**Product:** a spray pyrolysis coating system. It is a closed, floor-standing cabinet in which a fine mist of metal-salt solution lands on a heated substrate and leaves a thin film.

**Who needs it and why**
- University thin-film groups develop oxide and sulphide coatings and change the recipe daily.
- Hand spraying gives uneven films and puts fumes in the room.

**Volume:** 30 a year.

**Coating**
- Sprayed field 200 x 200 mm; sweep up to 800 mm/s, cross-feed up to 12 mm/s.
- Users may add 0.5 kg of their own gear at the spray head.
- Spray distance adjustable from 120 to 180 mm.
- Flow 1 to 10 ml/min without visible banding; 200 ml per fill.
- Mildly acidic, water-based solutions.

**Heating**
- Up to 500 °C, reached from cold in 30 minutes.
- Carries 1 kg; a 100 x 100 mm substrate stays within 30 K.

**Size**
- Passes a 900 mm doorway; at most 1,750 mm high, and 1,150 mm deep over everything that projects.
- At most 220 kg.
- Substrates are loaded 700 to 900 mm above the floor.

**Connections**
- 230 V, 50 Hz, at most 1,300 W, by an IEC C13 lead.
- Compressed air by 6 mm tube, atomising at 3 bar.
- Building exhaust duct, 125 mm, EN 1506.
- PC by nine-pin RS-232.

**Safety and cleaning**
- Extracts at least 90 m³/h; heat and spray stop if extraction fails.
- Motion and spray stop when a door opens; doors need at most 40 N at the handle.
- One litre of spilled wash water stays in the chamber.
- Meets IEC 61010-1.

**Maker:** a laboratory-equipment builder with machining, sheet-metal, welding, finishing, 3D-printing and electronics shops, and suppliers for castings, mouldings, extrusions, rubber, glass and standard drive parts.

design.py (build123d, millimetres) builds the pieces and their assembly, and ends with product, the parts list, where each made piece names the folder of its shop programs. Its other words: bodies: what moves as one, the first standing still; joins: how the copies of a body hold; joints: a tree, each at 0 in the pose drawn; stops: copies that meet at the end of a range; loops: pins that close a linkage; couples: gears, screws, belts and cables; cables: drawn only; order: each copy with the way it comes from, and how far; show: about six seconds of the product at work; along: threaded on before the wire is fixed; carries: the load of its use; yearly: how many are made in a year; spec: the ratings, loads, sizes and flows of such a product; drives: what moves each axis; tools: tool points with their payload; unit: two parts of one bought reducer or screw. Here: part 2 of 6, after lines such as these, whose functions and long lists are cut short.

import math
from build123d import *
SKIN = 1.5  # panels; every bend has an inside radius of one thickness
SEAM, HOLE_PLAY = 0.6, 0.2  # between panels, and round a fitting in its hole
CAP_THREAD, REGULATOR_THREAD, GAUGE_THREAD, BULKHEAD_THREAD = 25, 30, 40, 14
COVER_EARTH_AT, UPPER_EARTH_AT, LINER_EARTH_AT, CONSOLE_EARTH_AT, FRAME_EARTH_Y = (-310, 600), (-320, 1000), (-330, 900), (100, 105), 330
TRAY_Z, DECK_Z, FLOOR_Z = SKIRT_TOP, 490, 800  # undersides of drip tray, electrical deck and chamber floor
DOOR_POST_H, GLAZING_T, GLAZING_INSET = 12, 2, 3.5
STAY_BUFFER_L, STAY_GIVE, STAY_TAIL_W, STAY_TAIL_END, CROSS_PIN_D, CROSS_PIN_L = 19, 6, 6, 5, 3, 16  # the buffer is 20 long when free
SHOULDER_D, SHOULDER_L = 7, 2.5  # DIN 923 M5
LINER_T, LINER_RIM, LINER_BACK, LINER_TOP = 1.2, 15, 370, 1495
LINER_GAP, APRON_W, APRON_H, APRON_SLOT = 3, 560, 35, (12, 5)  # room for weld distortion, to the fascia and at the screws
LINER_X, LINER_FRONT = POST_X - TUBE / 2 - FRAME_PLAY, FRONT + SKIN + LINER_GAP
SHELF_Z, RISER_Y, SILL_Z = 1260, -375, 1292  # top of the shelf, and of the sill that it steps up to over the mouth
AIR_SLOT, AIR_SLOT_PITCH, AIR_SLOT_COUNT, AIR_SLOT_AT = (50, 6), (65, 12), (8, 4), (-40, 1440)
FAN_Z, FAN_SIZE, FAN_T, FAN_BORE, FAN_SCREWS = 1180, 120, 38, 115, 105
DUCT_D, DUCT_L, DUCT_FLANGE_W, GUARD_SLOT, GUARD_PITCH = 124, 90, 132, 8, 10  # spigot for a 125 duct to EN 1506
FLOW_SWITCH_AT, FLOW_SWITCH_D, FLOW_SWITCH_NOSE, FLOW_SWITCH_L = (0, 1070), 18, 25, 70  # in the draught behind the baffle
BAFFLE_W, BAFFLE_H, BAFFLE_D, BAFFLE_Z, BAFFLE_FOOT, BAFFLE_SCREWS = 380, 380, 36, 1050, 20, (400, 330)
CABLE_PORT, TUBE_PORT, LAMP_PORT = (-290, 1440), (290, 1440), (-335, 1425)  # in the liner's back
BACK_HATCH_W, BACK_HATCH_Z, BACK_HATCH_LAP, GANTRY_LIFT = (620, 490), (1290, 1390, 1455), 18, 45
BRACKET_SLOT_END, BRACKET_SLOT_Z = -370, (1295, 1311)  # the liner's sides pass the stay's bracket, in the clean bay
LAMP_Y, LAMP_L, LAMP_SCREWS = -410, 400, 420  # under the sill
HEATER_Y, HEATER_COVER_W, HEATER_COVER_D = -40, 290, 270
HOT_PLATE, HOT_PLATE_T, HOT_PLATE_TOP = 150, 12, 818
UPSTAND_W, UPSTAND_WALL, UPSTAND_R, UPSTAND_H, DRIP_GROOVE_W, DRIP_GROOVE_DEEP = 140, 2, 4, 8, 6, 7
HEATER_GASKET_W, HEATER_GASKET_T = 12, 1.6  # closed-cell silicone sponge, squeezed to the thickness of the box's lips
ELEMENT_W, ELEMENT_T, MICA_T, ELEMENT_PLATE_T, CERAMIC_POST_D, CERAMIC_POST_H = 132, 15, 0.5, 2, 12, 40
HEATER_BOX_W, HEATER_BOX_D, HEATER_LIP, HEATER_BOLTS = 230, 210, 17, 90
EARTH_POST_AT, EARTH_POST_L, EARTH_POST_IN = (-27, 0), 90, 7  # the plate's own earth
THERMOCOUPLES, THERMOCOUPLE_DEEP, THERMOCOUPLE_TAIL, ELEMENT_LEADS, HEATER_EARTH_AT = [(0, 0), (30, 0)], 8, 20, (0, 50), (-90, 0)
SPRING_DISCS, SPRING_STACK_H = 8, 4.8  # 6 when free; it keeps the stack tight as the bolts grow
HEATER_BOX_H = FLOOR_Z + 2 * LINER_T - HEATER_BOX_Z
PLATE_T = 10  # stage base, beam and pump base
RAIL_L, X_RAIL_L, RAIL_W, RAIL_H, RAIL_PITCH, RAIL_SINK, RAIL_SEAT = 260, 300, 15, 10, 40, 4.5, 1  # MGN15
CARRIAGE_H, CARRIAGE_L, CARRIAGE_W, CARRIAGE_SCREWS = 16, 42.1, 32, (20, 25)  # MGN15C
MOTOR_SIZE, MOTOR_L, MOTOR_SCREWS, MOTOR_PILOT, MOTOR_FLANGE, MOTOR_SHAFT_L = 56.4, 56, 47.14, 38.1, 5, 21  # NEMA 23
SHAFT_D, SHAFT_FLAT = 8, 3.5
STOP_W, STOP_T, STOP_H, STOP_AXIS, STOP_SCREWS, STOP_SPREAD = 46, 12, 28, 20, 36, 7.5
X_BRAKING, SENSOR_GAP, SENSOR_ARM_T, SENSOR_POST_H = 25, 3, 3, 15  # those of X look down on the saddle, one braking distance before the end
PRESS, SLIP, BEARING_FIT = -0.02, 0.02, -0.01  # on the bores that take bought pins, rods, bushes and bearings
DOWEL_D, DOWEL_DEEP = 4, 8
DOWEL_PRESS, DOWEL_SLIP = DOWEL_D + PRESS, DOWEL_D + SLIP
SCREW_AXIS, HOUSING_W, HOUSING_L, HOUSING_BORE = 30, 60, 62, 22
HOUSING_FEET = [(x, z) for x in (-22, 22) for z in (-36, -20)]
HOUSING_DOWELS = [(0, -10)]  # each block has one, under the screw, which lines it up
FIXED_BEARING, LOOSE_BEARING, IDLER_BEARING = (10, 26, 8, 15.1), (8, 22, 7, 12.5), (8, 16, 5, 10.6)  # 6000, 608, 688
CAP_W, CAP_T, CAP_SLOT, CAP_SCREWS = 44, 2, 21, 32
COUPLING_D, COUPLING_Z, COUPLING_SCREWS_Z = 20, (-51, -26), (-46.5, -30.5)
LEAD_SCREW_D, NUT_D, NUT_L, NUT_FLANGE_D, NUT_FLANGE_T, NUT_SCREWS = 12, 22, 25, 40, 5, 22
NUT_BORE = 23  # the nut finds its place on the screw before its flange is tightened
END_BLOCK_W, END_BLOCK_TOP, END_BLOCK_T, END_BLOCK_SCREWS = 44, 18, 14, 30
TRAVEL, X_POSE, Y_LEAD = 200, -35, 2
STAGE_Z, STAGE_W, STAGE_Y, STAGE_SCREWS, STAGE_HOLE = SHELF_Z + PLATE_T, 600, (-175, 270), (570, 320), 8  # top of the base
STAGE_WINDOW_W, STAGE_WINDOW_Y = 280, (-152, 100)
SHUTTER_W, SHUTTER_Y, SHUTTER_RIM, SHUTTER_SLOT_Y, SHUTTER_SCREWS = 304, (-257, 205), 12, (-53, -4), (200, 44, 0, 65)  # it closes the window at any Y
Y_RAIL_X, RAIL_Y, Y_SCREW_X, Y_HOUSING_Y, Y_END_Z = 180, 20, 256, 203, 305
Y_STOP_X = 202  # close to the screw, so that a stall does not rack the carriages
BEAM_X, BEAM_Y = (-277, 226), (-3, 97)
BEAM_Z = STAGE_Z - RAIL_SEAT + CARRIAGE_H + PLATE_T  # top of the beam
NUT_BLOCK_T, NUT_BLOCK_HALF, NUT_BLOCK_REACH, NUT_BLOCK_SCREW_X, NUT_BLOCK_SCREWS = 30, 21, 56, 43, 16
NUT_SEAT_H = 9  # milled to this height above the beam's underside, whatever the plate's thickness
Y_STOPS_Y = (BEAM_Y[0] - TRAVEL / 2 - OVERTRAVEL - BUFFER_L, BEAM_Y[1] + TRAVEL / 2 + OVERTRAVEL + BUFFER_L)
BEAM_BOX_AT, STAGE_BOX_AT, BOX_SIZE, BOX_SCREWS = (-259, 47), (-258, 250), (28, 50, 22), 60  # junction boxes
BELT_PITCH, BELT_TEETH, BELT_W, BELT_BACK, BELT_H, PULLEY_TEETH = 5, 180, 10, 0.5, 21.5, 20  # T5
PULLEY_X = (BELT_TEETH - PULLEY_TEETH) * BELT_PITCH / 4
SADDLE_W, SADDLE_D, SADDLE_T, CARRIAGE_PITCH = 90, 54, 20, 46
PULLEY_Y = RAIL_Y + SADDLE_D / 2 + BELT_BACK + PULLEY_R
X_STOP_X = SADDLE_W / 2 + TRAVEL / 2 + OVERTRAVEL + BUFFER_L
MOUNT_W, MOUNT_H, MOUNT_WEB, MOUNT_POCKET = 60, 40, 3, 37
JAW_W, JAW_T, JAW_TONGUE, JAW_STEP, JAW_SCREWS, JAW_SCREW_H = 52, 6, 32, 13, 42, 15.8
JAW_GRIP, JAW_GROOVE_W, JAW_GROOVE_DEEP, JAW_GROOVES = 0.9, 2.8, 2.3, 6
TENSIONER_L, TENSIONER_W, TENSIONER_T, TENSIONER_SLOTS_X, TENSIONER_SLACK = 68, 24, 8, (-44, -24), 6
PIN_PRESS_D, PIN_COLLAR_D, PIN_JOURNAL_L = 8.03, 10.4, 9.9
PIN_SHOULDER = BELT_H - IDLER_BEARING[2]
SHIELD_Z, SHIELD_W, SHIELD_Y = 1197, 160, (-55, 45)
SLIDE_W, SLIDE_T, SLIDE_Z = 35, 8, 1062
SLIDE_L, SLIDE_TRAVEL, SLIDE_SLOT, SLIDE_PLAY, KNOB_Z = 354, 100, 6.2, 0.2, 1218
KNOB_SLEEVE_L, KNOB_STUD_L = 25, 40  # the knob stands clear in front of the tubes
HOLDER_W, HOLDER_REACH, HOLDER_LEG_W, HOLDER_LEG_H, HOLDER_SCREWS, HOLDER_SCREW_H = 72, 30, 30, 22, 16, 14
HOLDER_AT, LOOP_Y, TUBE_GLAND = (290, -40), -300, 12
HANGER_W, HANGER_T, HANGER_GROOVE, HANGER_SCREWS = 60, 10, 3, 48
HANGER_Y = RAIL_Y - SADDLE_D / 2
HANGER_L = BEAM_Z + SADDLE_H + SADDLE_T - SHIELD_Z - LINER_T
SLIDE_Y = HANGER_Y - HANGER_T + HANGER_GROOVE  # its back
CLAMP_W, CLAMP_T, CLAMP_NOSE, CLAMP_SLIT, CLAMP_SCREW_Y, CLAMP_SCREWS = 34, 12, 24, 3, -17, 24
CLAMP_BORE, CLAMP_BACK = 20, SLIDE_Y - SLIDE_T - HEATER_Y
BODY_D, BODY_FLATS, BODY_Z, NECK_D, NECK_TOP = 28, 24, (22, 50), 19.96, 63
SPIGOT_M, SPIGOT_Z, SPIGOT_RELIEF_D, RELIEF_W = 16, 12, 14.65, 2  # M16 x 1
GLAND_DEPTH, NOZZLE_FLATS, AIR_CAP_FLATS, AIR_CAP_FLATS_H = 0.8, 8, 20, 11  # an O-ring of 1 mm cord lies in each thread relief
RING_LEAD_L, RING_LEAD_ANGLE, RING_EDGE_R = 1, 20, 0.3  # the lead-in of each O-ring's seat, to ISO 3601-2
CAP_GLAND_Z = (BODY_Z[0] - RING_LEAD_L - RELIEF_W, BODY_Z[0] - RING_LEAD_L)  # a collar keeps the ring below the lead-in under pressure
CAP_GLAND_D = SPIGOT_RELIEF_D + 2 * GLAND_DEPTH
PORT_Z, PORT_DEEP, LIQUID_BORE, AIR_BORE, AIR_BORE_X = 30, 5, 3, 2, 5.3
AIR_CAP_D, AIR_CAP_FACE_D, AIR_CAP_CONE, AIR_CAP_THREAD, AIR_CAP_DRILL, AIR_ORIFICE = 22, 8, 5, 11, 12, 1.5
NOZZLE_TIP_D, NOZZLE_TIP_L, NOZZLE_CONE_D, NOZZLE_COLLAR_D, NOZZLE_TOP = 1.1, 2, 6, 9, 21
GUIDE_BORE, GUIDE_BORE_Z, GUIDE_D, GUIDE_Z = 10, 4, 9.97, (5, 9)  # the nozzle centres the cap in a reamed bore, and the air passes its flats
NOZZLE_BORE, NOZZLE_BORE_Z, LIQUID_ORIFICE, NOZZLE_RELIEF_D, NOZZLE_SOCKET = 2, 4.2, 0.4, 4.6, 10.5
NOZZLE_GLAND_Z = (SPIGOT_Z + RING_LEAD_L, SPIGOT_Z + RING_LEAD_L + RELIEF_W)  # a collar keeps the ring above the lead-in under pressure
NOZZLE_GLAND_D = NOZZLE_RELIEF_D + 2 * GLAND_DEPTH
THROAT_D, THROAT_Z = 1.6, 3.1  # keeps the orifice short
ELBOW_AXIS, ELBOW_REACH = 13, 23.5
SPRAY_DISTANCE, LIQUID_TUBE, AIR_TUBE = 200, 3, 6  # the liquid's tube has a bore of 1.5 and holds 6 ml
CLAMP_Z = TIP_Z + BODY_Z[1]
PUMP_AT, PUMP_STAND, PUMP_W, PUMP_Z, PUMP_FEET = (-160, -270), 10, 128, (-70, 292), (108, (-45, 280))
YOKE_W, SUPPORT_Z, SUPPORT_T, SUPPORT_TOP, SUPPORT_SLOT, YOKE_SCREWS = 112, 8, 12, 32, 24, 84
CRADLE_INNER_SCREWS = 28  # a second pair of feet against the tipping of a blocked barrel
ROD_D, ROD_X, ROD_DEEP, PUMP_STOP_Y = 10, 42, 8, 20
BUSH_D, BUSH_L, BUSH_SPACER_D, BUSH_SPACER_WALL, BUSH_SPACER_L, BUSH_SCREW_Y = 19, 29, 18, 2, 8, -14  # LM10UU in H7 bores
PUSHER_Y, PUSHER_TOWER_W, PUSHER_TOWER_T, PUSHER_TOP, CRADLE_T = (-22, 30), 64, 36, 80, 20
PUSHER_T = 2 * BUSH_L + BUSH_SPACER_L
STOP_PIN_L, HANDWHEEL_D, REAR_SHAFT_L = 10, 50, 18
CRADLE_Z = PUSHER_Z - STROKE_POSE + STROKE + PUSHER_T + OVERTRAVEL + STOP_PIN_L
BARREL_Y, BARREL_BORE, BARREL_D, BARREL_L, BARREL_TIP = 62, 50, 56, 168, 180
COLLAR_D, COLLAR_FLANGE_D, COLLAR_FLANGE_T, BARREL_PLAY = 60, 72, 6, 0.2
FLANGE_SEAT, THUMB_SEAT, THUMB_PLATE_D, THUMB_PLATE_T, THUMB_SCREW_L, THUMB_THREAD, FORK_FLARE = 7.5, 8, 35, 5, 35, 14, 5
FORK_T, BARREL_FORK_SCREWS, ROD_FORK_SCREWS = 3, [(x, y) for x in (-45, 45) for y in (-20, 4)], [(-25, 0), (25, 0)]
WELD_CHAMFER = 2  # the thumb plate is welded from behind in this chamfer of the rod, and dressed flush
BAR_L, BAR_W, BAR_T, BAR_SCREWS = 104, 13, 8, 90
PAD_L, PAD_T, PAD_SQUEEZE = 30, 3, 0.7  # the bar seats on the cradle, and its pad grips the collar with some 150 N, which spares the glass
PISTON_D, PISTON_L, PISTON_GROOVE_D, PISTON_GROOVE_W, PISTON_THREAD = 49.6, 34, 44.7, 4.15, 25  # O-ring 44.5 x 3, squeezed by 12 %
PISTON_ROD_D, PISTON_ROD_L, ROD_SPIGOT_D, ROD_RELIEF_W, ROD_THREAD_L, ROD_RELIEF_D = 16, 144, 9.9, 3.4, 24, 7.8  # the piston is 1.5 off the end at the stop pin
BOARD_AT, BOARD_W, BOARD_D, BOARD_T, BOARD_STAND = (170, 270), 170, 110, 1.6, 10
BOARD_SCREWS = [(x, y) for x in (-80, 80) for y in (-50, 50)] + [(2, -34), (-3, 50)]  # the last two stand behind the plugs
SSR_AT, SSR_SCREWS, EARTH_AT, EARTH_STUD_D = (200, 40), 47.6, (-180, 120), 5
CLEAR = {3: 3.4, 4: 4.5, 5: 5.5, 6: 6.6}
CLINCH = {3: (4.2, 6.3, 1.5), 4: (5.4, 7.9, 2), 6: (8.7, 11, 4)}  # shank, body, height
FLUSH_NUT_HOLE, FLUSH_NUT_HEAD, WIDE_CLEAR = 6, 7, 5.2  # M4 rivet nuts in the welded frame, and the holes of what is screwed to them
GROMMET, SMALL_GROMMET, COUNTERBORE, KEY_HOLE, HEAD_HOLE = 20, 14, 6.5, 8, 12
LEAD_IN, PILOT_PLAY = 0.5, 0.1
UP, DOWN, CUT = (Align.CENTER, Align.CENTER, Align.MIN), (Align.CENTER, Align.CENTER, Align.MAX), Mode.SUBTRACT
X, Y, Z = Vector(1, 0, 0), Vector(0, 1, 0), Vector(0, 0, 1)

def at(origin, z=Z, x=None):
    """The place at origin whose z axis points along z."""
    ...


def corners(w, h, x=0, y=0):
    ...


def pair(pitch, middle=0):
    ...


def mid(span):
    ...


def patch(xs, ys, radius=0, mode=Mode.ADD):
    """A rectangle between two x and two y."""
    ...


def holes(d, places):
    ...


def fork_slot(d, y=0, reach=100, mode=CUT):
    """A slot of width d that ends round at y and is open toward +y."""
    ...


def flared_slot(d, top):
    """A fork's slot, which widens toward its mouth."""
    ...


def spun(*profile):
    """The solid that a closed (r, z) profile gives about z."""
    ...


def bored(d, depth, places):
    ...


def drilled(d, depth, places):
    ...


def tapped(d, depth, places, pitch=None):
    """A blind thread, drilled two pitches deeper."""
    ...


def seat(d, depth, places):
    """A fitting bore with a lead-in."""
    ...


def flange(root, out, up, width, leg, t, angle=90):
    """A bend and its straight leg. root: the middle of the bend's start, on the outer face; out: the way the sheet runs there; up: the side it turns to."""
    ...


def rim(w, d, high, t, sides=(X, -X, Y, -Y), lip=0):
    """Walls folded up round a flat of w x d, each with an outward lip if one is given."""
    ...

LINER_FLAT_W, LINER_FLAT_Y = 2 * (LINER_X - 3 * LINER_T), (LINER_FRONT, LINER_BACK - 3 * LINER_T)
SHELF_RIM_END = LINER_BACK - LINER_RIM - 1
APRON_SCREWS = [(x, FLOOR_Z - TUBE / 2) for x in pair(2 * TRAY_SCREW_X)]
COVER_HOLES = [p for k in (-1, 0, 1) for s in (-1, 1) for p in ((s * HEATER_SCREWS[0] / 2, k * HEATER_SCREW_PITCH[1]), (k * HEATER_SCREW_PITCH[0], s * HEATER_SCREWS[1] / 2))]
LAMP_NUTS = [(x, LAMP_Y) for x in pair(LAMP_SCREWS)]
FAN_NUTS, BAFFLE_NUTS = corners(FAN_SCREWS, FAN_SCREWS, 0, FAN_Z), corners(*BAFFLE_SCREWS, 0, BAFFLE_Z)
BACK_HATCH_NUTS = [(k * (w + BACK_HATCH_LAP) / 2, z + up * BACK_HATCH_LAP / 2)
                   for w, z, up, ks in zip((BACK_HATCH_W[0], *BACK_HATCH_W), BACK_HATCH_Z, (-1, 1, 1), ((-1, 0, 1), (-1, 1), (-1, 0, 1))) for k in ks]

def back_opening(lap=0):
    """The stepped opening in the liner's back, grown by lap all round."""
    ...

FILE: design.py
def make_liner_shelf():
    flat_y, rise = (RISER_Y + 2 * LINER_T, LINER_FLAT_Y[1]), SILL_Z - SHELF_Z + LINER_T
    with BuildPart() as shelf:
        with BuildSketch():
            patch(pair(LINER_FLAT_W), flat_y)
            patch(pair(STAGE_WINDOW_W), STAGE_WINDOW_Y, 10, CUT)
            holes(STAGE_HOLE, corners(*STAGE_SCREWS))
            holes(HEAD_HOLE, Y_DRIVE_SCREWS)
            for x in pair(LINER_FLAT_W):  # the corners clear the flanges of the back
                patch(pair(4 * LINER_T, x), (SHELF_RIM_END, LINER_BACK), mode=CUT)
        extrude(amount=LINER_T)
        for way in (X, -X):
            flange(way * LINER_FLAT_W / 2 + Y * mid((flat_y[0], SHELF_RIM_END)), way, Z, SHELF_RIM_END - flat_y[0], LINER_RIM - 2 * LINER_T, LINER_T)
        flange(Y * flat_y[1], Y, Z, LINER_FLAT_W - 4 * LINER_T, LINER_RIM - 2 * LINER_T, LINER_T)
        flange(Y * flat_y[0], -Y, Z, LINER_FLAT_W, rise - 4 * LINER_T, LINER_T)
        flange(Y * (RISER_Y + LINER_T) + Z * (rise - 2 * LINER_T), Z, -Y, LINER_FLAT_W, RISER_Y - LINER_T - LINER_FRONT, LINER_T)
        bored(CLINCH[4][0], LINER_T, [(x, y, rise) for x, y in LAMP_NUTS])
        bored(SMALL_GROMMET, LINER_T, [(LAMP_PORT[0], LAMP_Y, rise)])
    return shelf.part


def make_liner_side():
    with BuildPart() as side:
        with BuildSketch():
            patch((LINER_FRONT, LINER_BACK), (FLOOR_Z, LINER_TOP))
            with Locations(AIR_SLOT_AT), GridLocations(*AIR_SLOT_PITCH, *AIR_SLOT_COUNT):
                SlotOverall(*AIR_SLOT, mode=CUT)
            patch((LINER_FRONT, BRACKET_SLOT_END), BRACKET_SLOT_Z, mode=CUT)
        extrude(amount=LINER_T)
    return side.part


def make_liner_back():
    heights = (FLOOR_Z + LINER_RIM + 1, LINER_TOP - LINER_RIM - 1)
    with BuildPart() as back:
        with BuildSketch():
            patch(pair(LINER_FLAT_W), (FLOOR_Z, LINER_TOP))
            patch(pair(APRON_W), (FLOOR_Z - APRON_H, FLOOR_Z))
            with Locations(*APRON_SCREWS):
                SlotOverall(*APRON_SLOT, mode=CUT)
            holes(FAN_BORE, [(0, FAN_Z)])
            holes(FLOW_SWITCH_D + 2 * HOLE_PLAY, [FLOW_SWITCH_AT])
            holes(SMALL_GROMMET, [LAMP_PORT])
            add(back_opening(), mode=CUT)
            holes(CLINCH[4][0], FAN_NUTS + BAFFLE_NUTS + BACK_HATCH_NUTS)
            holes(CAP_THREAD + 2 * HOLE_PLAY, [CABLE_PORT, TUBE_PORT])
            holes(EARTH_STUD_D, [LINER_EARTH_AT])
            for x in pair(LINER_FLAT_W - LINER_T):  # bend reliefs
                for z in (heights[0] - LINER_T, heights[1] + LINER_T):
                    with Locations((x, z)):
                        Rectangle(2 * LINER_T, 2 * LINER_T, mode=CUT)
        extrude(amount=LINER_T)
        for way in (X, -X):
            flange(way * LINER_FLAT_W / 2 + Y * mid(heights), way, Z, heights[1] - heights[0], LINER_RIM - 2 * LINER_T, LINER_T)
    return back.part


def make_liner_hatch():
    with BuildPart() as hatch:
        with BuildSketch():
            add(back_opening(BACK_HATCH_LAP))
            holes(CLEAR[4], BACK_HATCH_NUTS)
        extrude(amount=-LINER_T)
    return hatch.part


def make_baffle():
    flat = BAFFLE_W - 4 * LINER_T
    with BuildPart() as baffle:
        with BuildSketch():
            Rectangle(flat, BAFFLE_H)
            with GridLocations(80, BAFFLE_H / 3, 4, 2):
                SlotOverall(60, 8, mode=CUT)
        extrude(amount=LINER_T)
        rim(flat, BAFFLE_H, BAFFLE_D, LINER_T, (X, -X), BAFFLE_FOOT)
        bored(CLEAR[4], LINER_T, [(x, y, BAFFLE_D) for x, y in corners(*BAFFLE_SCREWS)])
    return baffle.part


def make_duct_flange():
    with BuildPart() as plate:
        with BuildSketch():
            RectangleRounded(DUCT_FLANGE_W, DUCT_FLANGE_W, 5)
            holes(FAN_BORE + 1, [(0, 0)])
            holes(CLEAR[4], corners(FAN_SCREWS, FAN_SCREWS))
        extrude(amount=SKIN)
    return plate.part


def make_duct_collar():
    with BuildPart() as collar:  # rolled, with a welded seam
        with BuildSketch():
            Circle(DUCT_D / 2)
            Circle(DUCT_D / 2 - LINER_T, mode=CUT)
        extrude(amount=DUCT_L)
    return collar.part


def make_duct_guard():
    r = DUCT_D / 2 - LINER_T
    with BuildPart() as guard:
        with BuildSketch():
            Circle(r)
            for y in range(-5 * GUARD_PITCH, 5 * GUARD_PITCH + 1, GUARD_PITCH):
                with Locations((0, y)):
                    SlotOverall(2 * math.floor(math.sqrt((r - 3 - GUARD_SLOT / 2) ** 2 - y * y)) + GUARD_SLOT, GUARD_SLOT, mode=CUT)
        extrude(amount=SKIN)
    return guard.part


# Heater

HEATER_POSTS = corners(HEATER_BOLTS, HEATER_BOLTS)
ELEMENT_HOLES = HEATER_POSTS + THERMOCOUPLES + [EARTH_POST_AT]


def square_ring(width, radius, wall):
    """A ring of that wall about a rounded square."""
    with BuildSketch() as ring:
        RectangleRounded(width + wall, width + wall, radius + wall / 2)
        RectangleRounded(width - wall, width - wall, radius - wall / 2, mode=CUT)
    return ring.sketch


DRIP_GROOVE = (UPSTAND_W - UPSTAND_WALL, UPSTAND_R)  # its middle line


def make_hot_plate():
    with BuildPart() as plate:
        Box(HOT_PLATE, HOT_PLATE, HOT_PLATE_T, align=UP)
        extrude(square_ring(*DRIP_GROOVE, DRIP_GROOVE_W), amount=DRIP_GROOVE_DEEP, mode=CUT)
        tapped(5, 7.5, [at(p, -Z) for p in HEATER_POSTS + [EARTH_POST_AT]])
        drilled(3.1, THERMOCOUPLE_DEEP, [at(p, -Z) for p in THERMOCOUPLES])
    return plate.part


def make_element_plate():
    with BuildPart() as plate:
        with BuildSketch():
            RectangleRounded(ELEMENT_W, ELEMENT_W, 3)
            holes(6, ELEMENT_HOLES)
            holes(SMALL_GROMMET, [ELEMENT_LEADS])
        extrude(amount=ELEMENT_PLATE_T)
    return plate.part


def make_heater_box():
    w, d = HEATER_BOX_W - 4 * LINER_T, HEATER_BOX_D - 4 * LINER_T
    with BuildPart() as box:
        with BuildSketch():
            Rectangle(w, d)
            holes(CLEAR[6], HEATER_POSTS + [EARTH_POST_AT])  # wide, so that the plate can grow
            holes(CLINCH[6][0], THERMOCOUPLES)
            holes(EARTH_STUD_D, [HEATER_EARTH_AT])
            holes(SMALL_GROMMET, [ELEMENT_LEADS])
        extrude(amount=LINER_T)
        rim(w, d, HEATER_BOX_H, LINER_T, lip=HEATER_LIP)
        bored(CLEAR[4], LINER_T, [(x, y, HEATER_BOX_H) for x, y in COVER_HOLES])
    return box.part


def make_heater_cover():
    with BuildPart() as cover:
        with BuildSketch():
            RectangleRounded(HEATER_COVER_W, HEATER_COVER_D, 3)
            RectangleRounded(UPSTAND_W - 2 * UPSTAND_WALL, UPSTAND_W - 2 * UPSTAND_WALL, UPSTAND_R - UPSTAND_WALL, mode=CUT)
            holes(CLEAR[4], COVER_HOLES)
        extrude(amount=LINER_T)
    return cover.part


def make_heater_collar():
    with BuildPart() as collar:
        extrude(square_ring(UPSTAND_W - UPSTAND_WALL, UPSTAND_R - UPSTAND_WALL / 2, UPSTAND_WALL), amount=UPSTAND_H)
    return collar.part


def make_heater_gasket():
    with BuildPart() as gasket:
        with BuildSketch():
            RectangleRounded(HEATER_COVER_W, HEATER_COVER_D, 3)
            RectangleRounded(HEATER_COVER_W - 2 * HEATER_GASKET_W, HEATER_COVER_D - 2 * HEATER_GASKET_W, 2, mode=CUT)
        extrude(amount=HEATER_GASKET_T)
    return gasket.part


# Screw drive

def underside(places):
    """Places (x, z) on the face by which a piece of a screw drive stands on its base."""
    return [at((x, -SCREW_AXIS, z), -Y) for x, z in places]


def make_drive_housing():
    with BuildPart() as housing:
        Box(HOUSING_W, HOUSING_W, HOUSING_L, align=DOWN)
        bored(HOUSING_BORE, HOUSING_L, [(0, 0)])
        seat(FIXED_BEARING[1], 2 * FIXED_BEARING[2], [(0, 0)])
        seat(MOTOR_PILOT + PILOT_PLAY, 3, [at((0, 0, -HOUSING_L), -Z)])
        tapped(3, 9, corners(CAP_SCREWS, CAP_SCREWS))
        tapped(5, 12.5, [at((x, y, -HOUSING_L), -Z) for x, y in corners(MOTOR_SCREWS, MOTOR_SCREWS)])
        tapped(5, 11.5, underside(HOUSING_FEET))
        drilled(DOWEL_SLIP, DOWEL_DEEP, underside(HOUSING_DOWELS))
        bored(KEY_HOLE, HOUSING_W / 2, [at((0, HOUSING_W / 2, COUPLING_SCREWS_Z[0]), Y)])  # a key reaches the coupling here
    return housing.part


def make_bearing_cap():
    with BuildPart() as cap:
        with BuildSketch():
            RectangleRounded(CAP_W, CAP_W, 4)
            fork_slot(CAP_SLOT)
            holes(CLEAR[3], corners(CAP_SCREWS, CAP_SCREWS))
        extrude(amount=CAP_T)
    return cap.part


def loose_bearing_seat(thickness):
    bored(LOOSE_BEARING[1] - 4, thickness, [at((0, 0), -Z)])
    seat(LOOSE_BEARING[1] + BEARING_FIT, LOOSE_BEARING[2], [at((0, 0), -Z)])


def make_end_block():
    with BuildPart() as block:
        with BuildSketch():
            patch(pair(END_BLOCK_W), (-SCREW_AXIS, END_BLOCK_TOP))
        extrude(amount=END_BLOCK_T)
        loose_bearing_seat(END_BLOCK_T)
        tapped(5, 11.5, underside([(x, END_BLOCK_T / 2) for x in pair(END_BLOCK_SCREWS)]))
        drilled(DOWEL_SLIP, DOWEL_DEEP, underside([(0, END_BLOCK_T / 2)]))
    return block.part


def nut_seat(thickness):
    seat(NUT_BORE, thickness, [at((0, 0), -Z)])
    tapped(4, 12.5, [at(p, -Z) for p in corners(NUT_SCREWS, NUT_SCREWS)])


def make_nut_block():
    foot, half = BEAM_Z - PLATE_T + NUT_SEAT_H - STAGE_Z - SCREW_AXIS, NUT_BLOCK_HALF
    with BuildPart() as block:
        with BuildSketch() as outline:
            Rectangle(2 * half, 2 * half)
            patch((-NUT_BLOCK_REACH, 0), (foot, half))
            fillet(outline.vertices().sort_by_distance((-half, foot))[0], 8.5)
        extrude(amount=NUT_BLOCK_T)
        nut_seat(NUT_BLOCK_T)
        bored(CLEAR[5], half - foot, [at((-NUT_BLOCK_SCREW_X, half, z), Y) for z in pair(NUT_BLOCK_SCREWS, NUT_BLOCK_T / 2)])
    return block.part


# XY stage

Y_DRIVE = at((Y_SCREW_X, Y_HOUSING_Y, STAGE_Z + SCREW_AXIS), -Y, X)
RAIL_SCREWS = {length: [(k - length // RAIL_PITCH / 2) * RAIL_PITCH for k in range(length // RAIL_PITCH + 1)] for length in (RAIL_L, X_RAIL_L)}
Y_RAIL_SCREWS = [(x, RAIL_Y + s) for x in pair(2 * Y_RAIL_X) for s in RAIL_SCREWS[RAIL_L]]
SADDLE_SCREWS = [p for x in pair(CARRIAGE_PITCH) for p in corners(*CARRIAGE_SCREWS, x)]
Y_CARRIAGE_SCREWS = [p for x in pair(2 * Y_RAIL_X) for p in corners(*CARRIAGE_SCREWS[::-1], x, RAIL_Y)]
Y_STOP_SCREWS = [(x, y) for x in pair(STOP_SCREWS, Y_STOP_X) for y in (Y_STOPS_Y[0] - STOP_T / 2, Y_STOPS_Y[1] + STOP_T / 2)]
X_STOP_SCREWS = corners(2 * X_STOP_X + STOP_T, STOP_SCREWS, 0, RAIL_Y)
Y_DRIVE_FEET = HOUSING_FEET + [(x, Y_END_Z + END_BLOCK_T / 2) for x in pair(END_BLOCK_SCREWS)]
Y_DRIVE_PINS = HOUSING_DOWELS + [(0, Y_END_Z + END_BLOCK_T / 2)]
Y_DRIVE_SCREWS, Y_DRIVE_DOWELS = [[(Y_SCREW_X + x, Y_HOUSING_Y - z) for x, z in points] for points in (Y_DRIVE_FEET, Y_DRIVE_PINS)]
STAGE_BOX_SCREWS, BEAM_BOX_SCREWS = [(x, STAGE_BOX_AT[1]) for x in pair(BOX_SCREWS, STAGE_BOX_AT[0])], [(BEAM_BOX_AT[0], y) for y in pair(BOX_SCREWS, BEAM_BOX_AT[1])]
MOUNT_SCREWS = corners(MOTOR_SCREWS, MOTOR_SCREWS, -PULLEY_X, PULLEY_Y)
TENSIONER_SCREWS = [(PULLEY_X + x, PULLEY_Y) for x in TENSIONER_SLOTS_X]
NUT_BLOCK_FEET = [(Y_SCREW_X - NUT_BLOCK_SCREW_X, y) for y in pair(NUT_BLOCK_SCREWS, RAIL_Y)]
RAIL_SEAT_SIZE, X_RAIL_SEAT_SIZE = [(length + 10, RAIL_W + 0.1, 4.5) for length in (RAIL_L, X_RAIL_L)]
NUT_SEAT_X = Y_SCREW_X - NUT_BLOCK_REACH - 1
SENSOR_REACH = X_STOP_X + STOP_T / 2 - (SADDLE_W + TRAVEL) / 2 + X_BRAKING  # from a stop block's screws to the switch


def make_stage_base():
    with BuildPart() as base:
        with BuildSketch():
            patch(pair(STAGE_W), STAGE_Y, 5)
            patch(pair(STAGE_WINDOW_W), STAGE_WINDOW_Y, 10, CUT)
            holes(3, Y_RAIL_SCREWS)
            holes(4, Y_STOP_SCREWS + STAGE_BOX_SCREWS)
            holes(CLEAR[5], Y_DRIVE_SCREWS)
            holes(DOWEL_PRESS, Y_DRIVE_DOWELS)
            holes(6, corners(*STAGE_SCREWS))
        extrude(amount=-PLATE_T)
        with BuildSketch():
            with Locations((-Y_RAIL_X, RAIL_Y), (Y_RAIL_X, RAIL_Y)):
                RectangleRounded(*RAIL_SEAT_SIZE, rotation=90)
        extrude(amount=-RAIL_SEAT, mode=CUT)
    return base.part


def make_beam():
    with BuildPart() as beam:
        with BuildSketch():
            patch(BEAM_X, BEAM_Y, 3)
            holes(3, [(x, RAIL_Y) for x in RAIL_SCREWS[X_RAIL_L]])
            holes(CLEAR[3], Y_CARRIAGE_SCREWS)
            holes(4, X_STOP_SCREWS + BEAM_BOX_SCREWS + MOUNT_SCREWS + corners(*SHUTTER_SCREWS))
            holes(5, TENSIONER_SCREWS + NUT_BLOCK_FEET)
        extrude(amount=-PLATE_T)
        bored(COUNTERBORE, 3.5, Y_CARRIAGE_SCREWS)
        with BuildSketch():
            with Locations((0, RAIL_Y)):
                RectangleRounded(*X_RAIL_SEAT_SIZE)
        extrude(amount=-RAIL_SEAT, mode=CUT)
        with BuildSketch():
            patch((NUT_SEAT_X, BEAM_X[1]), BEAM_Y)
        extrude(amount=NUT_SEAT_H - PLATE_T, mode=CUT)
    return beam.part


def make_shutter():
    w, d = SHUTTER_W - 4 * LINER_T, SHUTTER_Y[1] - SHUTTER_Y[0] - 4 * LINER_T
    with BuildPart() as shutter:  # it hangs under the beam, rims down
        with BuildSketch():
            Rectangle(w, d)
            with Locations((0, -mid(SHUTTER_Y))):
                patch(pair(STAGE_WINDOW_W), SHUTTER_SLOT_Y, 3, CUT)
                holes(CLEAR[4], corners(*SHUTTER_SCREWS))
        extrude(amount=LINER_T)
        rim(w, d, SHUTTER_RIM, LINER_T)
    return shutter.part


def make_sensor_arm():
    with BuildPart() as arm:  # x runs toward the saddle
        with BuildSketch():
            patch((-STOP_T / 2, STOP_T / 2), pair(STOP_W))
            patch((0, SENSOR_REACH + 10), pair(20), 4)
            holes(CLEAR[4], [(0, y) for y in pair(STOP_SCREWS)])
            holes(8 + 2 * HOLE_PLAY, [(SENSOR_REACH, 0)])
        extrude(amount=SENSOR_ARM_T)
    return arm.part


def make_stop_block():
    with BuildPart() as block:  # z runs toward the carriage
        with BuildSketch():
            patch(pair(STOP_W), (-STOP_AXIS, STOP_H - STOP_AXIS))
            holes(4, [(STOP_SPREAD, 0)])
            holes(8, [(-STOP_SPREAD, 0)])  # M8 x 1
        extrude(amount=-STOP_T)
        bored(CLEAR[4], STOP_H, [at((x, STOP_H - STOP_AXIS, -STOP_T / 2), Y) for x in pair(STOP_SCREWS)])
    return block.part


def make_motor_mount():
    with BuildPart() as mount:
        with BuildSketch():
            Rectangle(MOUNT_W, MOUNT_W)
            holes(CLEAR[4], corners(MOTOR_SCREWS, MOTOR_SCREWS))
        extrude(amount=MOUNT_H)
        seat(MOTOR_PILOT + PILOT_PLAY, MOUNT_WEB + LEAD_IN, [(0, 0, MOUNT_H)])
        with BuildSketch():
            fork_slot(MOUNT_POCKET, mode=Mode.ADD)
        extrude(amount=MOUNT_H - MOUNT_WEB, mode=CUT)
    return mount.part


def make_tensioner():
    with BuildPart() as plate:
        with BuildSketch():
            patch((TENSIONER_W / 2 - TENSIONER_L, TENSIONER_W / 2), pair(TENSIONER_W), 3)
            holes(IDLER_BEARING[0], [(0, 0)])
            with Locations(*[(x, 0) for x in TENSIONER_SLOTS_X]):
                SlotCenterToCenter(TENSIONER_SLACK, CLEAR[5], mode=CUT)
        extrude(amount=TENSIONER_T)
    return plate.part


PIN_TOP = PIN_SHOULDER + PIN_JOURNAL_L


def make_idler_pin():
    press, collar, journal = PIN_PRESS_D / 2, PIN_COLLAR_D / 2, IDLER_BEARING[0] / 2
    with BuildPart() as pin:
        add(spun((0, 0), (press - LEAD_IN, 0), (press, LEAD_IN), (press, TENSIONER_T), (collar, TENSIONER_T), (collar, PIN_SHOULDER),
                 (journal, PIN_SHOULDER), (journal, PIN_TOP - 0.3), (journal - 0.3, PIN_TOP), (0, PIN_TOP)))
        tapped(4, 8.5, [(0, 0, PIN_TOP)])
    return pin.part


def make_saddle():
    with BuildPart() as saddle:
        with BuildSketch():
            Rectangle(SADDLE_W, SADDLE_D)
            holes(CLEAR[3], SADDLE_SCREWS)
        extrude(amount=SADDLE_T)
        bored(COUNTERBORE, SADDLE_T - 6.5, [(x, y, SADDLE_T) for x, y in SADDLE_SCREWS])
        tapped(5, 11.5, [at((x, -SADDLE_D / 2, SADDLE_T / 2), -Y) for x in pair(HANGER_SCREWS)])
        tapped(4, 11.5, [at((x, SADDLE_D / 2, JAW_SCREW_H), Y) for x in pair(JAW_SCREWS)])
    return saddle.part


def make_belt_jaw():
    with BuildPart() as jaw:  # z = 0 is its back
        with BuildSketch() as outline:
            patch(pair(JAW_W), (JAW_STEP, SADDLE_T + 2))
            patch(pair(JAW_TONGUE), (0, JAW_STEP))
            fillet(outline.vertices().sort_by_distance((0, JAW_STEP))[:2], 3.5)
            holes(CLEAR[4], [(x, JAW_SCREW_H + 1) for x in pair(JAW_SCREWS)])
        extrude(amount=JAW_T)
        with BuildSketch(Plane.XY.offset(JAW_T)):
            patch(pair(JAW_W), (0, JAW_STEP))
        extrude(amount=-JAW_GRIP, mode=CUT)
        with BuildSketch(Plane.XY.offset(JAW_T)):
            with GridLocations(BELT_PITCH, 0, JAW_GROOVES, 1):
                Rectangle(JAW_GROOVE_W, 3 * SADDLE_T)
        extrude(amount=-JAW_GROOVE_DEEP, mode=CUT)
    return jaw.part


# Spray head: hanger and slide are drawn upright, with z toward the door

HANGER_FOOT = SHIELD_Z + LINER_T
SHIELD_SCREWS = [(x, HANGER_Y - HANGER_T / 2) for x in pair(HANGER_SCREWS)]
SHIELD_PORTS = [(x, HEATER_Y) for x in pair(BODY_FLATS + 2 * ELBOW_AXIS)]
HOLDER_Z = SLIDE_Z + SLIDE_L - HOLDER_LEG_H
HOLDER_PORTS = [(x, HEATER_Y - SLIDE_Y + SLIDE_T) for x, _ in SHIELD_PORTS]
CLAMP_HOLES = [(x, CLAMP_Z - SLIDE_Z + CLAMP_T / 2) for x in pair(CLAMP_SCREWS)]

HOLDER_HOLES = [(x, HOLDER_Z - SLIDE_Z + HOLDER_SCREW_H) for x in pair(HOLDER_SCREWS)]


def make_hanger():
    with BuildPart() as hanger:
        with BuildSketch():
            patch(pair(HANGER_W), (0, HANGER_L))
            holes(CLEAR[5], [(x, HANGER_L - SADDLE_T / 2) for x in pair(HANGER_SCREWS)])
            holes(6, [(0, KNOB_Z - HANGER_FOOT)])
        extrude(amount=HANGER_T)
        with BuildSketch(Plane.XY.offset(HANGER_T)):
            Rectangle(SLIDE_W + SLIDE_PLAY, 3 * HANGER_L)
        extrude(amount=-HANGER_GROOVE, mode=CUT)
        tapped(4, 8.5, [at((x, 0, HANGER_T / 2), -Y) for x in pair(HANGER_SCREWS)])
    return hanger.part


def make_nozzle_slide():
    with BuildPart() as slide:
        with BuildSketch():
            patch(pair(SLIDE_W), (0, SLIDE_L))
            with Locations((0, KNOB_Z - SLIDE_Z + SLIDE_TRAVEL / 2)):
                SlotCenterToCenter(SLIDE_TRAVEL, SLIDE_SLOT, rotation=90, mode=CUT)
            holes(CLEAR[4], CLAMP_HOLES)
            holes(4, HOLDER_HOLES)
        extrude(amount=SLIDE_T)
    return slide.part


def make_tube_holder():
    with BuildPart() as holder:  # its leg lies against y = 0
        with BuildSketch() as outline:
            patch(pair(HOLDER_W), (-HOLDER_REACH, -4 * SKIN))
            fillet(outline.vertices(), 4)
            patch(pair(HOLDER_LEG_W), (-4 * SKIN, -2 * SKIN))
            holes(TUBE_GLAND + 2 * HOLE_PLAY, HOLDER_PORTS)
        extrude(amount=SKIN)
        flange(Y * -2 * SKIN, Y, Z, HOLDER_LEG_W, HOLDER_LEG_H - 2 * SKIN, SKIN)
        bored(CLEAR[4], SKIN, [at((x, 0, HOLDER_SCREW_H), Y) for x in pair(HOLDER_SCREWS)])
    return holder.part


def make_heat_shield():
    with BuildPart() as shield:
        with BuildSketch():
            patch(pair(SHIELD_W), SHIELD_Y, 5)
            patch(pair(SLIDE_W + 3), (SLIDE_Y - SLIDE_T - 1.5, SLIDE_Y + 1), 1, CUT)
            holes(SMALL_GROMMET, SHIELD_PORTS)
            holes(CLEAR[4], SHIELD_SCREWS)
        extrude(amount=LINER_T)
    return shield.part


def make_nozzle_clamp():
    with BuildPart() as clamp:
        with BuildSketch():
            patch(pair(CLAMP_W), (-CLAMP_NOSE, CLAMP_BACK))
            patch(pair(CLAMP_SLIT), (-CLAMP_NOSE, 0), mode=CUT)
        extrude(amount=CLAMP_T)
        seat(CLAMP_BORE, CLAMP_T, [at((0, 0), -Z)])
        tapped(4, 9.5, [at((x, CLAMP_BACK, CLAMP_T / 2), Y) for x in pair(CLAMP_SCREWS)])
        bored(CLEAR[4], CLAMP_W / 2, [at((CLAMP_W / 2, CLAMP_SCREW_Y, CLAMP_T / 2), X)])
        bored(4, CLAMP_W / 2, [at((-CLAMP_W / 2, CLAMP_SCREW_Y, CLAMP_T / 2), -X)])
    return clamp.part


def make_atomiser_body():
    spigot, relief, body, neck = SPIGOT_M / 2, SPIGOT_RELIEF_D / 2, BODY_D / 2, NECK_D / 2
    low, high = BODY_Z
    gland = NOZZLE_GLAND_D / 2
    mouth = gland + RING_LEAD_L * math.tan(math.radians(RING_LEAD_ANGLE))
    with BuildPart() as atomiser:
        add(spun((0, SPIGOT_Z), (spigot - LEAD_IN, SPIGOT_Z), (spigot, SPIGOT_Z + LEAD_IN), (spigot, CAP_GLAND_Z[0]), (relief, CAP_GLAND_Z[0]), (relief, CAP_GLAND_Z[1]),
                 (spigot, CAP_GLAND_Z[1]), (spigot, low), (body, low), (body, high), (neck, high), (neck, NECK_TOP - LEAD_IN), (neck - LEAD_IN, NECK_TOP), (0, NECK_TOP)))
        Box(BODY_FLATS, BODY_D, NECK_TOP, align=UP, mode=Mode.INTERSECT)
        bored(LIQUID_BORE, NECK_TOP, [(0, 0, NECK_TOP)])
        tapped(8, 8, [(0, 0, NECK_TOP)], 1)  # needle
        tapped(6, NOZZLE_SOCKET, [at((0, 0, SPIGOT_Z), -Z)])  # liquid nozzle
        add(spun((0, SPIGOT_Z), (mouth, SPIGOT_Z), (gland, NOZZLE_GLAND_Z[0]), (gland, NOZZLE_GLAND_Z[1]), (0, NOZZLE_GLAND_Z[1] + gland)), mode=CUT)
        fillet(atomiser.edges().filter_by(GeomType.CIRCLE).filter_by_position(Axis.Z, 0, mid(NOZZLE_GLAND_Z)).sort_by(SortBy.RADIUS)[:2], RING_EDGE_R)
        tapped(5, PORT_DEEP, [at(way * BODY_FLATS / 2 + Z * PORT_Z, way) for way in (X, -X)])
        bored(AIR_BORE, BODY_FLATS / 2, [at((-BODY_FLATS / 2, 0, PORT_Z), -X)])  # liquid, to the middle
        drilled(AIR_BORE, PORT_Z - SPIGOT_Z, [at((AIR_BORE_X, 0, SPIGOT_Z), -Z)])  # air, down into the cap
    return atomiser.part


def make_liquid_nozzle():
    tip, cone, collar, relief = NOZZLE_TIP_D / 2, NOZZLE_CONE_D / 2, NOZZLE_COLLAR_D / 2, NOZZLE_RELIEF_D / 2
    with BuildPart() as nozzle:
        add(spun((0, 0), (tip, 0), (tip, NOZZLE_TIP_L), (cone, GUIDE_Z[0]), (GUIDE_D / 2 - 0.3, GUIDE_Z[0]), (GUIDE_D / 2, GUIDE_Z[0] + 0.3), (GUIDE_D / 2, GUIDE_Z[1]),
                 (collar, GUIDE_Z[1]), (collar, SPIGOT_Z), (3, SPIGOT_Z), (3, NOZZLE_GLAND_Z[0]), (relief, NOZZLE_GLAND_Z[0]),
                 (relief, NOZZLE_GLAND_Z[1]), (3, NOZZLE_GLAND_Z[1]), (3, NOZZLE_TOP - LEAD_IN), (3 - LEAD_IN, NOZZLE_TOP), (0, NOZZLE_TOP)))
        Box(NOZZLE_FLATS, GUIDE_BORE, NOZZLE_TOP, align=UP, mode=Mode.INTERSECT)
        drilled(NOZZLE_BORE, NOZZLE_TOP - NOZZLE_BORE_Z, [(0, 0, NOZZLE_TOP)])
        drilled(THROAT_D, NOZZLE_TOP - THROAT_Z, [(0, 0, NOZZLE_TOP)])
        bored(LIQUID_ORIFICE, NOZZLE_TOP, [(0, 0, NOZZLE_TOP)])
    return nozzle.part


def make_air_cap():
    top, gland = BODY_Z[0], CAP_GLAND_D / 2
    mouth = gland + RING_LEAD_L * math.tan(math.radians(RING_LEAD_ANGLE))
    with BuildPart() as cap:
        add(spun((0, 0), (AIR_CAP_FACE_D / 2, 0), (AIR_CAP_D / 2, AIR_CAP_CONE), (AIR_CAP_D / 2, top), (0, top)))
        bored(SPIGOT_M, AIR_CAP_THREAD, [(0, 0, top)])
        drilled(SPIGOT_M - 1, AIR_CAP_DRILL, [(0, 0, top)])
        add(spun((0, top), (mouth, top), (gland, CAP_GLAND_Z[1]), (gland, CAP_GLAND_Z[0]), (0, CAP_GLAND_Z[0] - gland)), mode=CUT)
        fillet(cap.edges().filter_by(GeomType.CIRCLE).filter_by_position(Axis.Z, mid(CAP_GLAND_Z), top + 1).sort_by(SortBy.RADIUS)[:2], RING_EDGE_R)
        drilled(GUIDE_BORE, top - GUIDE_BORE_Z, [(0, 0, top)])
        bored(AIR_ORIFICE, top, [(0, 0, top)])
        with GridLocations(AIR_CAP_FLATS + AIR_CAP_D, 0, 2, 1):
            Box(AIR_CAP_D, AIR_CAP_D, AIR_CAP_FLATS_H, align=UP, mode=CUT)
    return cap.part


# Dispenser

PUMP_DRIVE = at((*PUMP_AT, TRAY_Z + PUMP_STAND + PLATE_T + SCREW_AXIS), X, Y)
YOKES_Z = (SUPPORT_Z + SUPPORT_T / 2, CRADLE_Z + CRADLE_T / 2)
PUMP_SCREWS = HOUSING_FEET + [(x, z) for x in pair(YOKE_SCREWS) for z in YOKES_Z] + [(x, YOKES_Z[1]) for x in pair(CRADLE_INNER_SCREWS)]
PUMP_DOWELS = HOUSING_DOWELS + [(0, z) for z in YOKES_Z]
CRADLE_TOP, BAR_Z = BARREL_Y + COLLAR_D / 2 + PAD_T - PAD_SQUEEZE, FLANGE_SEAT + LEAD_IN + BAR_W / 2
BUSH_SCREWS = [(x, BUSH_SCREW_Y) for x in pair(2 * ROD_X)]  # on both faces of the pusher; their washers hold the bushes in
ROD_Z = SUPPORT_Z + SUPPORT_T - ROD_DEEP
ROD_L = CRADLE_Z + ROD_DEEP - ROD_Z - 1


def make_pump_base():
    with BuildPart() as base:  # x runs along the screw
        with BuildSketch():
            patch(PUMP_Z, pair(PUMP_W), 5)
            holes(CLEAR[5], [(z, x) for x, z in PUMP_SCREWS] + [(z, x) for x in pair(PUMP_FEET[0]) for z in PUMP_FEET[1]])
            holes(DOWEL_PRESS, [(z, x) for x, z in PUMP_DOWELS])
        extrude(amount=PLATE_T)
    return base.part


def yoke_holes(thickness, face, way, fit):
    """What rod support and cradle share: feet, rod seats on the pusher's side, a stop pin and a limit switch."""
    tapped(5, 11.5, underside([(x, thickness / 2) for x in pair(YOKE_SCREWS)]))
    drilled(DOWEL_SLIP, DOWEL_DEEP, underside([(0, thickness / 2)]))
    drilled(ROD_D + fit, ROD_DEEP, [at((x, 0, face), way) for x in pair(2 * ROD_X)])
    bored(4, thickness, [(-ROD_X, PUMP_STOP_Y, thickness)])
    bored(8, thickness, [(ROD_X, PUMP_STOP_Y, thickness)])  # M8 x 1


def make_rod_support():
    with BuildPart() as support:
        with BuildSketch():
            patch(pair(YOKE_W), (-SCREW_AXIS, SUPPORT_TOP))
            fork_slot(SUPPORT_SLOT)
        extrude(amount=SUPPORT_T)
        yoke_holes(SUPPORT_T, SUPPORT_T, Z, PRESS)
    return support.part


def make_cradle():
    with BuildPart() as cradle:
        with BuildSketch():
            patch(pair(YOKE_W), (-SCREW_AXIS, CRADLE_TOP))
            fork_slot(COLLAR_D + BARREL_PLAY, BARREL_Y)
        extrude(amount=CRADLE_T)
        with BuildSketch():
            fork_slot(COLLAR_FLANGE_D + 1, BARREL_Y, mode=Mode.ADD)
        extrude(amount=FLANGE_SEAT, mode=CUT)
        loose_bearing_seat(CRADLE_T)
        yoke_holes(CRADLE_T, 0, -Z, SLIP)
        tapped(5, 11.5, underside([(x, CRADLE_T / 2) for x in pair(CRADLE_INNER_SCREWS)]))
        tapped(4, 8.5, [at((x, BARREL_Y + y), -Z) for x, y in BARREL_FORK_SCREWS])
        tapped(5, 9.5, [at((x, CRADLE_TOP, BAR_Z), Y) for x in pair(BAR_SCREWS)])
    return cradle.part


def make_pusher():
    with BuildPart() as pusher:
        with BuildSketch() as outline:
            patch(pair(YOKE_W), PUSHER_Y)
            patch(pair(PUSHER_TOWER_W), (0, PUSHER_TOP))
            fillet(outline.vertices().sort_by_distance((0, PUSHER_Y[1]))[:2], 10)
        extrude(amount=PUSHER_T)
        with BuildSketch():
            patch(pair(YOKE_W), (PUSHER_Y[1], PUSHER_TOP))
        extrude(amount=PUSHER_T - PUSHER_TOWER_T, mode=CUT)
        nut_seat(PUSHER_T)
        seat(BUSH_D, PUSHER_T, [at((x, 0), -Z) for x in pair(2 * ROD_X)])
        tapped(4, 8.5, [at(p, -Z) for p in BUSH_SCREWS] + [at((x, y, PUSHER_T)) for x, y in BUSH_SCREWS])
        with BuildSketch(Plane.XY.offset(PUSHER_T)):
            fork_slot(THUMB_PLATE_D + 1, BARREL_Y, mode=Mode.ADD)
        extrude(amount=-THUMB_SEAT, mode=CUT)
        bored(6, THUMB_THREAD, [(0, BARREL_Y, PUSHER_T - THUMB_SEAT)])
        bored(CLEAR[6], PUSHER_TOWER_T - THUMB_SEAT - THUMB_THREAD, [at((0, BARREL_Y, PUSHER_T - PUSHER_TOWER_T), -Z)])
        tapped(4, 8.5, [(x, BARREL_Y + y, PUSHER_T) for x, y in ROD_FORK_SCREWS])
    return pusher.part


def make_bush_spacer():
    with BuildPart() as spacer:
        with BuildSketch():
            Circle(BUSH_SPACER_D / 2)
            Circle(BUSH_SPACER_D / 2 - BUSH_SPACER_WALL, mode=CUT)
        extrude(amount=BUSH_SPACER_L)
    return spacer.part


def make_barrel_fork():
    with BuildPart() as fork:
        with BuildSketch():
            patch(pair(BAR_L), (-COLLAR_FLANGE_D / 2, COLLAR_D / 4), 4)
            flared_slot(BARREL_D, COLLAR_D / 4)
            holes(CLEAR[4], BARREL_FORK_SCREWS)
        extrude(amount=FORK_T)
    return fork.part


def make_rod_fork():
    with BuildPart() as fork:
        with BuildSketch():
            RectangleRounded(PUSHER_TOWER_W, 2 * (PUSHER_TOP - BARREL_Y), 3)
            flared_slot(PISTON_ROD_D + 1, PUSHER_TOP - BARREL_Y)
            holes(CLEAR[4], ROD_FORK_SCREWS)
        extrude(amount=FORK_T)
    return fork.part


def make_barrel_bar():
    with BuildPart() as bar:
        with BuildSketch():
            RectangleRounded(BAR_L, BAR_W, 3)
            holes(CLEAR[5], [(x, 0) for x in pair(BAR_SCREWS)])
        extrude(amount=BAR_T)
    return bar.part


def make_barrel_pad():
    with BuildPart() as pad:
        with BuildSketch():
            Rectangle(PAD_L, BAR_W)
        extrude(amount=PAD_T)
    return pad.part


def make_piston():
    r, groove = PISTON_D / 2, pair(PISTON_GROOVE_W, PISTON_L / 2)
    with BuildPart() as piston:
        add(spun((0, 0), (r - LEAD_IN, 0), (r, LEAD_IN), (r, groove[0]), (PISTON_GROOVE_D / 2, groove[0]), (PISTON_GROOVE_D / 2, groove[1]), (r, groove[1]),
                 (r, PISTON_L - LEAD_IN), (r - LEAD_IN, PISTON_L), (0, PISTON_L)))
        tapped(10, PISTON_THREAD, [at((0, 0), -Z)])
    return piston.part


def make_piston_rod():
    r, spigot, relief, end = PISTON_ROD_D / 2, ROD_SPIGOT_D / 2, PISTON_ROD_L + ROD_RELIEF_W, PISTON_ROD_L + ROD_THREAD_L
    with BuildPart() as rod:
        add(spun((0, 0), (spigot - WELD_CHAMFER, 0), (spigot, WELD_CHAMFER), (spigot, THUMB_PLATE_T), (r, THUMB_PLATE_T), (r, PISTON_ROD_L),
                 (ROD_RELIEF_D / 2, PISTON_ROD_L), (ROD_RELIEF_D / 2, relief), (5, relief), (5, end - 1), (4, end), (0, end)))
    return rod.part


def make_thumb_plate():
    with BuildPart() as plate:
        with BuildSketch():
            Circle(THUMB_PLATE_D / 2)
            holes(ROD_SPIGOT_D + HOLE_PLAY, [(0, 0)])
        extrude(amount=THUMB_PLATE_T)
    return plate.part


def make_controller_board():
    with BuildPart() as board:
        with BuildSketch():
            Rectangle(BOARD_W, BOARD_D)
            holes(3.2, BOARD_SCREWS)
        extrude(amount=BOARD_T)
    return board.part


# Bought parts, modelled simply

def hexagon(across, low, high, mode=Mode.ADD):
    with BuildSketch(Plane.XY.offset(low)) as flats:
        RegularPolygon(across / 2, 6, major_radius=False)
    extrude(flats.sketch, amount=high - low, mode=mode)


def disc(d, low, high, x=0, y=0, mode=Mode.ADD):
    with Locations((x, y, low)):
        Cylinder(d / 2, high - low, align=UP, mode=mode)


def block(w, d, low, high, x=0, y=0, mode=Mode.ADD):
    with Locations((x, y, low)):
        Box(w, d, high - low, align=UP, mode=mode)


def shank(d, length):
    """The (r, z) points of a screw's shank, from under the head round its tip."""
    return [(d / 2, 0), (d / 2, 0.12 * d - length), (0.38 * d, -length), (0, -length)]


def make_cap_screw(d, length):
    head, key = {3: (5.5, 2.5), 4: (7, 3), 5: (8.5, 4), 6: (10, 5)}[d]
    with BuildPart() as screw:
        add(spun((0, d), (0.45 * head, d), (head / 2, 0.9 * d), (head / 2, 0), *shank(d, length)))
        hexagon(key, 0.45 * d, d, CUT)
    return screw.part


def make_button_screw(d, length):
    head, high, key = 1.9 * d, 0.55 * d, {3: 2, 4: 2.5, 5: 3}[d]
    with BuildPart() as screw:
        with BuildSketch(Plane.XZ):
            with BuildLine():
                RadiusArc((0.4 * d, high), (head / 2, 0.15 * high), 0.7 * head)
                Polyline((head / 2, 0.15 * high), (head / 2, 0), *shank(d, length), (0, high), (0.4 * d, high))
            make_face()
        revolve(axis=Axis.Z)
        hexagon(key, 0.4 * high, high, CUT)
    return screw.part


def make_countersunk_screw(d, length):
    with BuildPart() as screw:
        add(spun((0, 0), (1.12 * d, 0), (d / 2, -0.62 * d), *shank(d, length)[1:]))
        hexagon(2.5, -0.44 * d, 0, CUT)
    return screw.part


def make_set_screw(d, length):
    with BuildPart() as screw:
        add(spun((0, 0), *shank(d, length)))
        hexagon(d / 2, -0.5 * d, 0, CUT)
    return screw.part


def make_stud():
    with BuildPart() as stud:
        add(spun((0, 0), (2.5, 0), (2.5, 15.4), (1.9, 16), (0, 16)))
    return stud.part


def make_weld_stud():
    with BuildPart() as stud:
        add(make_stud())
        disc(6.5, 0, 0.8)
    return stud.part


def make_flange_nut():
    with BuildPart() as nut:
        disc(11.8, 0, 1)
        hexagon(8, 1, 5)
        disc(5, 0, 5, mode=CUT)
    return nut.part


def make_jack_post():
    with BuildPart() as post:
        hexagon(4.75, 0, 4.8)
        disc(3, -6, 0)
        disc(2.8, 0.8, 4.8, mode=CUT)
    return post.part


def make_spring_stack():
    pitch, cone = SPRING_STACK_H / SPRING_DISCS, SPRING_STACK_H / SPRING_DISCS - 0.5
    with BuildPart() as stack:  # the discs lie alternately, and are drawn squeezed and as one
        for k in range(SPRING_DISCS):
            outer, inner = (k * pitch + lift for lift in ((0, cone), (cone, 0))[k % 2])
            add(spun((5, outer), (5, outer + 0.5), (4.7, outer + 0.5), (2.9, inner + 0.5), (2.6, inner + 0.5), (2.6, inner), (2.9, inner), (4.7, outer)))
    return stack.part


def make_weld_boss():
    with BuildPart() as boss:
        disc(9, 0, 0.8)
        disc(7.1, 0, DOOR_POST_H - SKIN)
        disc(4, 2.5, DOOR_POST_H - SKIN, mode=CUT)
    return boss.part


def make_thumb_screw(d, length, high):
    with BuildPart() as screw:
        add(spun((0, high), (2 * d, high), (2 * d, high - d + 1), (d, high - d + 1), (d, 0), *shank(d, length)))
    return screw.part


def make_shoulder_screw():
    with BuildPart() as screw:
        add(spun((0, SHOULDER_L + 2.7), (5.5, SHOULDER_L + 2.7), (5.5, SHOULDER_L), (SHOULDER_D / 2, SHOULDER_L), (SHOULDER_D / 2, 0), *shank(5, 7)))
        block(11, 1.2, SHOULDER_L + 1.4, SHOULDER_L + 2.7, mode=CUT)
    return screw.part


def make_stop_pin():
    with BuildPart() as pin:
        hexagon(7, 0, STOP_PIN_L)
        disc(4, -8, 0)
        disc(3.3, 3, STOP_PIN_L, mode=CUT)
    return pin.part


def make_handwheel():
    with BuildPart() as wheel:  # the friction washers and the spring that hold it on its hub are not drawn
        disc(HANDWHEEL_D, 10, 22)
        chamfer(wheel.edges().filter_by(GeomType.CIRCLE), 1)
        disc(14.1, 10, 20, mode=CUT)
        disc(20.4, 20, 22, mode=CUT)
    return wheel.part


def make_handwheel_hub():
    with BuildPart() as hub:
        disc(20, 0, 10)
        disc(14, 10, 20)
        disc(20, 20, 22)
        disc(SHAFT_D, 0, 22, mode=CUT)
        bored(4, 10, [at((0, 10, 5), Y)])
    return hub.part


def make_ball_bush():
    with BuildPart() as bush:
        disc(BUSH_D, 0, BUSH_L)
        chamfer(bush.edges().filter_by(GeomType.CIRCLE), 0.4)
        for z in pair(20.7, BUSH_L / 2):  # grooves for retaining rings
            disc(BUSH_D, *pair(1.3, z), mode=CUT)
            disc(BUSH_D - 1, *pair(1.3, z))
        for z in (0, BUSH_L - 0.6):  # the seals lie a little inside the sleeve
            disc(15.4, z, z + 0.6, mode=CUT)
        disc(ROD_D + 0.04, 0, BUSH_L, mode=CUT)
    return bush.part


def make_spring_pin():
    with BuildPart() as pin:  # its slot faces +x
        disc(CROSS_PIN_D, *pair(CROSS_PIN_L))
        chamfer(pin.edges().filter_by(GeomType.CIRCLE), 0.3)
        disc(CROSS_PIN_D - 1.2, *pair(CROSS_PIN_L), mode=CUT)
        block(CROSS_PIN_D, 0.4, *pair(CROSS_PIN_L), x=CROSS_PIN_D / 2, mode=CUT)
    return pin.part


def make_star_knob():
    with BuildPart() as knob:
        with BuildSketch(Plane.XY.offset(10)) as star:
            Circle(16)
            with PolarLocations(18, 7):
                Circle(4.8, mode=CUT)
            fillet(star.vertices(), 1.9)
        extrude(amount=11)
        add(spun((0, 10), (6, 10), (6, 0), *shank(6, KNOB_STUD_L)))
    return knob.part


def make_nut(d, across, high):
    with BuildPart() as nut:
        hexagon(across, 0, high)
        disc(d, 0, high, mode=CUT)
    return nut.part


def make_ring(bore, outside, high):
    """A washer, sleeve, bush or standoff."""
    with BuildPart() as ring:
        disc(outside, 0, high)
        disc(bore, 0, high, mode=CUT)
    return ring.part


def make_clinch_nut(d):
    neck, body, high = CLINCH[d]
    with BuildPart() as nut:
        add(spun((d / 2, -0.9), (neck / 2, -0.9), (neck / 2, 0), (body / 2, 0), (body / 2, high), (d / 2, high)))
    return nut.part


def make_flush_rivet_nut():
    with BuildPart() as nut:  # rivet nuts are drawn without the collar that setting folds behind the wall
        add(spun((2.35, 0), (FLUSH_NUT_HEAD / 2, 0), (FLUSH_NUT_HOLE / 2, -0.5), (FLUSH_NUT_HOLE / 2, -10.5), (2, -10.5), (2, -6), (2.35, -6)))
    return nut.part


def make_pin(d, length):
    with BuildPart() as pin:
        disc(d, 0, length)
        chamfer(pin.edges().filter_by(GeomType.CIRCLE), 0.4)
    return pin.part


def make_grommet(hole, bore):
    with BuildPart() as grommet:
        add(spun((bore / 2, 2), (hole / 2 + 2, 2), (hole / 2 + 2, 0), (hole / 2, 0), (hole / 2, -SKIN), (hole / 2 + 0.8, -SKIN), (hole / 2 - 0.5, -SKIN - 2), (bore / 2, -SKIN - 2)))
    return grommet.part


def make_cable_gland():
    with BuildPart() as gland:  # its rubber insert has a hole for each cable or tube and is not drawn
        disc(28.8, 0, 30)
        fillet(gland.edges().group_by(Axis.Z)[-1], 5)
        hexagon(30, 0, 7.2)
        hexagon(30, 8.2, 19.2)
        disc(CAP_THREAD, -9, 0)
        disc(17, -9, 30, mode=CUT)
    return gland.part


def make_tube_gland():
    with BuildPart() as gland:
        disc(15, 5.5, 22)
        fillet(gland.edges().group_by(Axis.Z)[-1], 3)
        hexagon(15, 0, 3.5)
        hexagon(15, 7, 16)
        disc(TUBE_GLAND, -8, 5.5)
        disc(AIR_TUBE + 0.5, -8, 22, mode=CUT)
    return gland.part
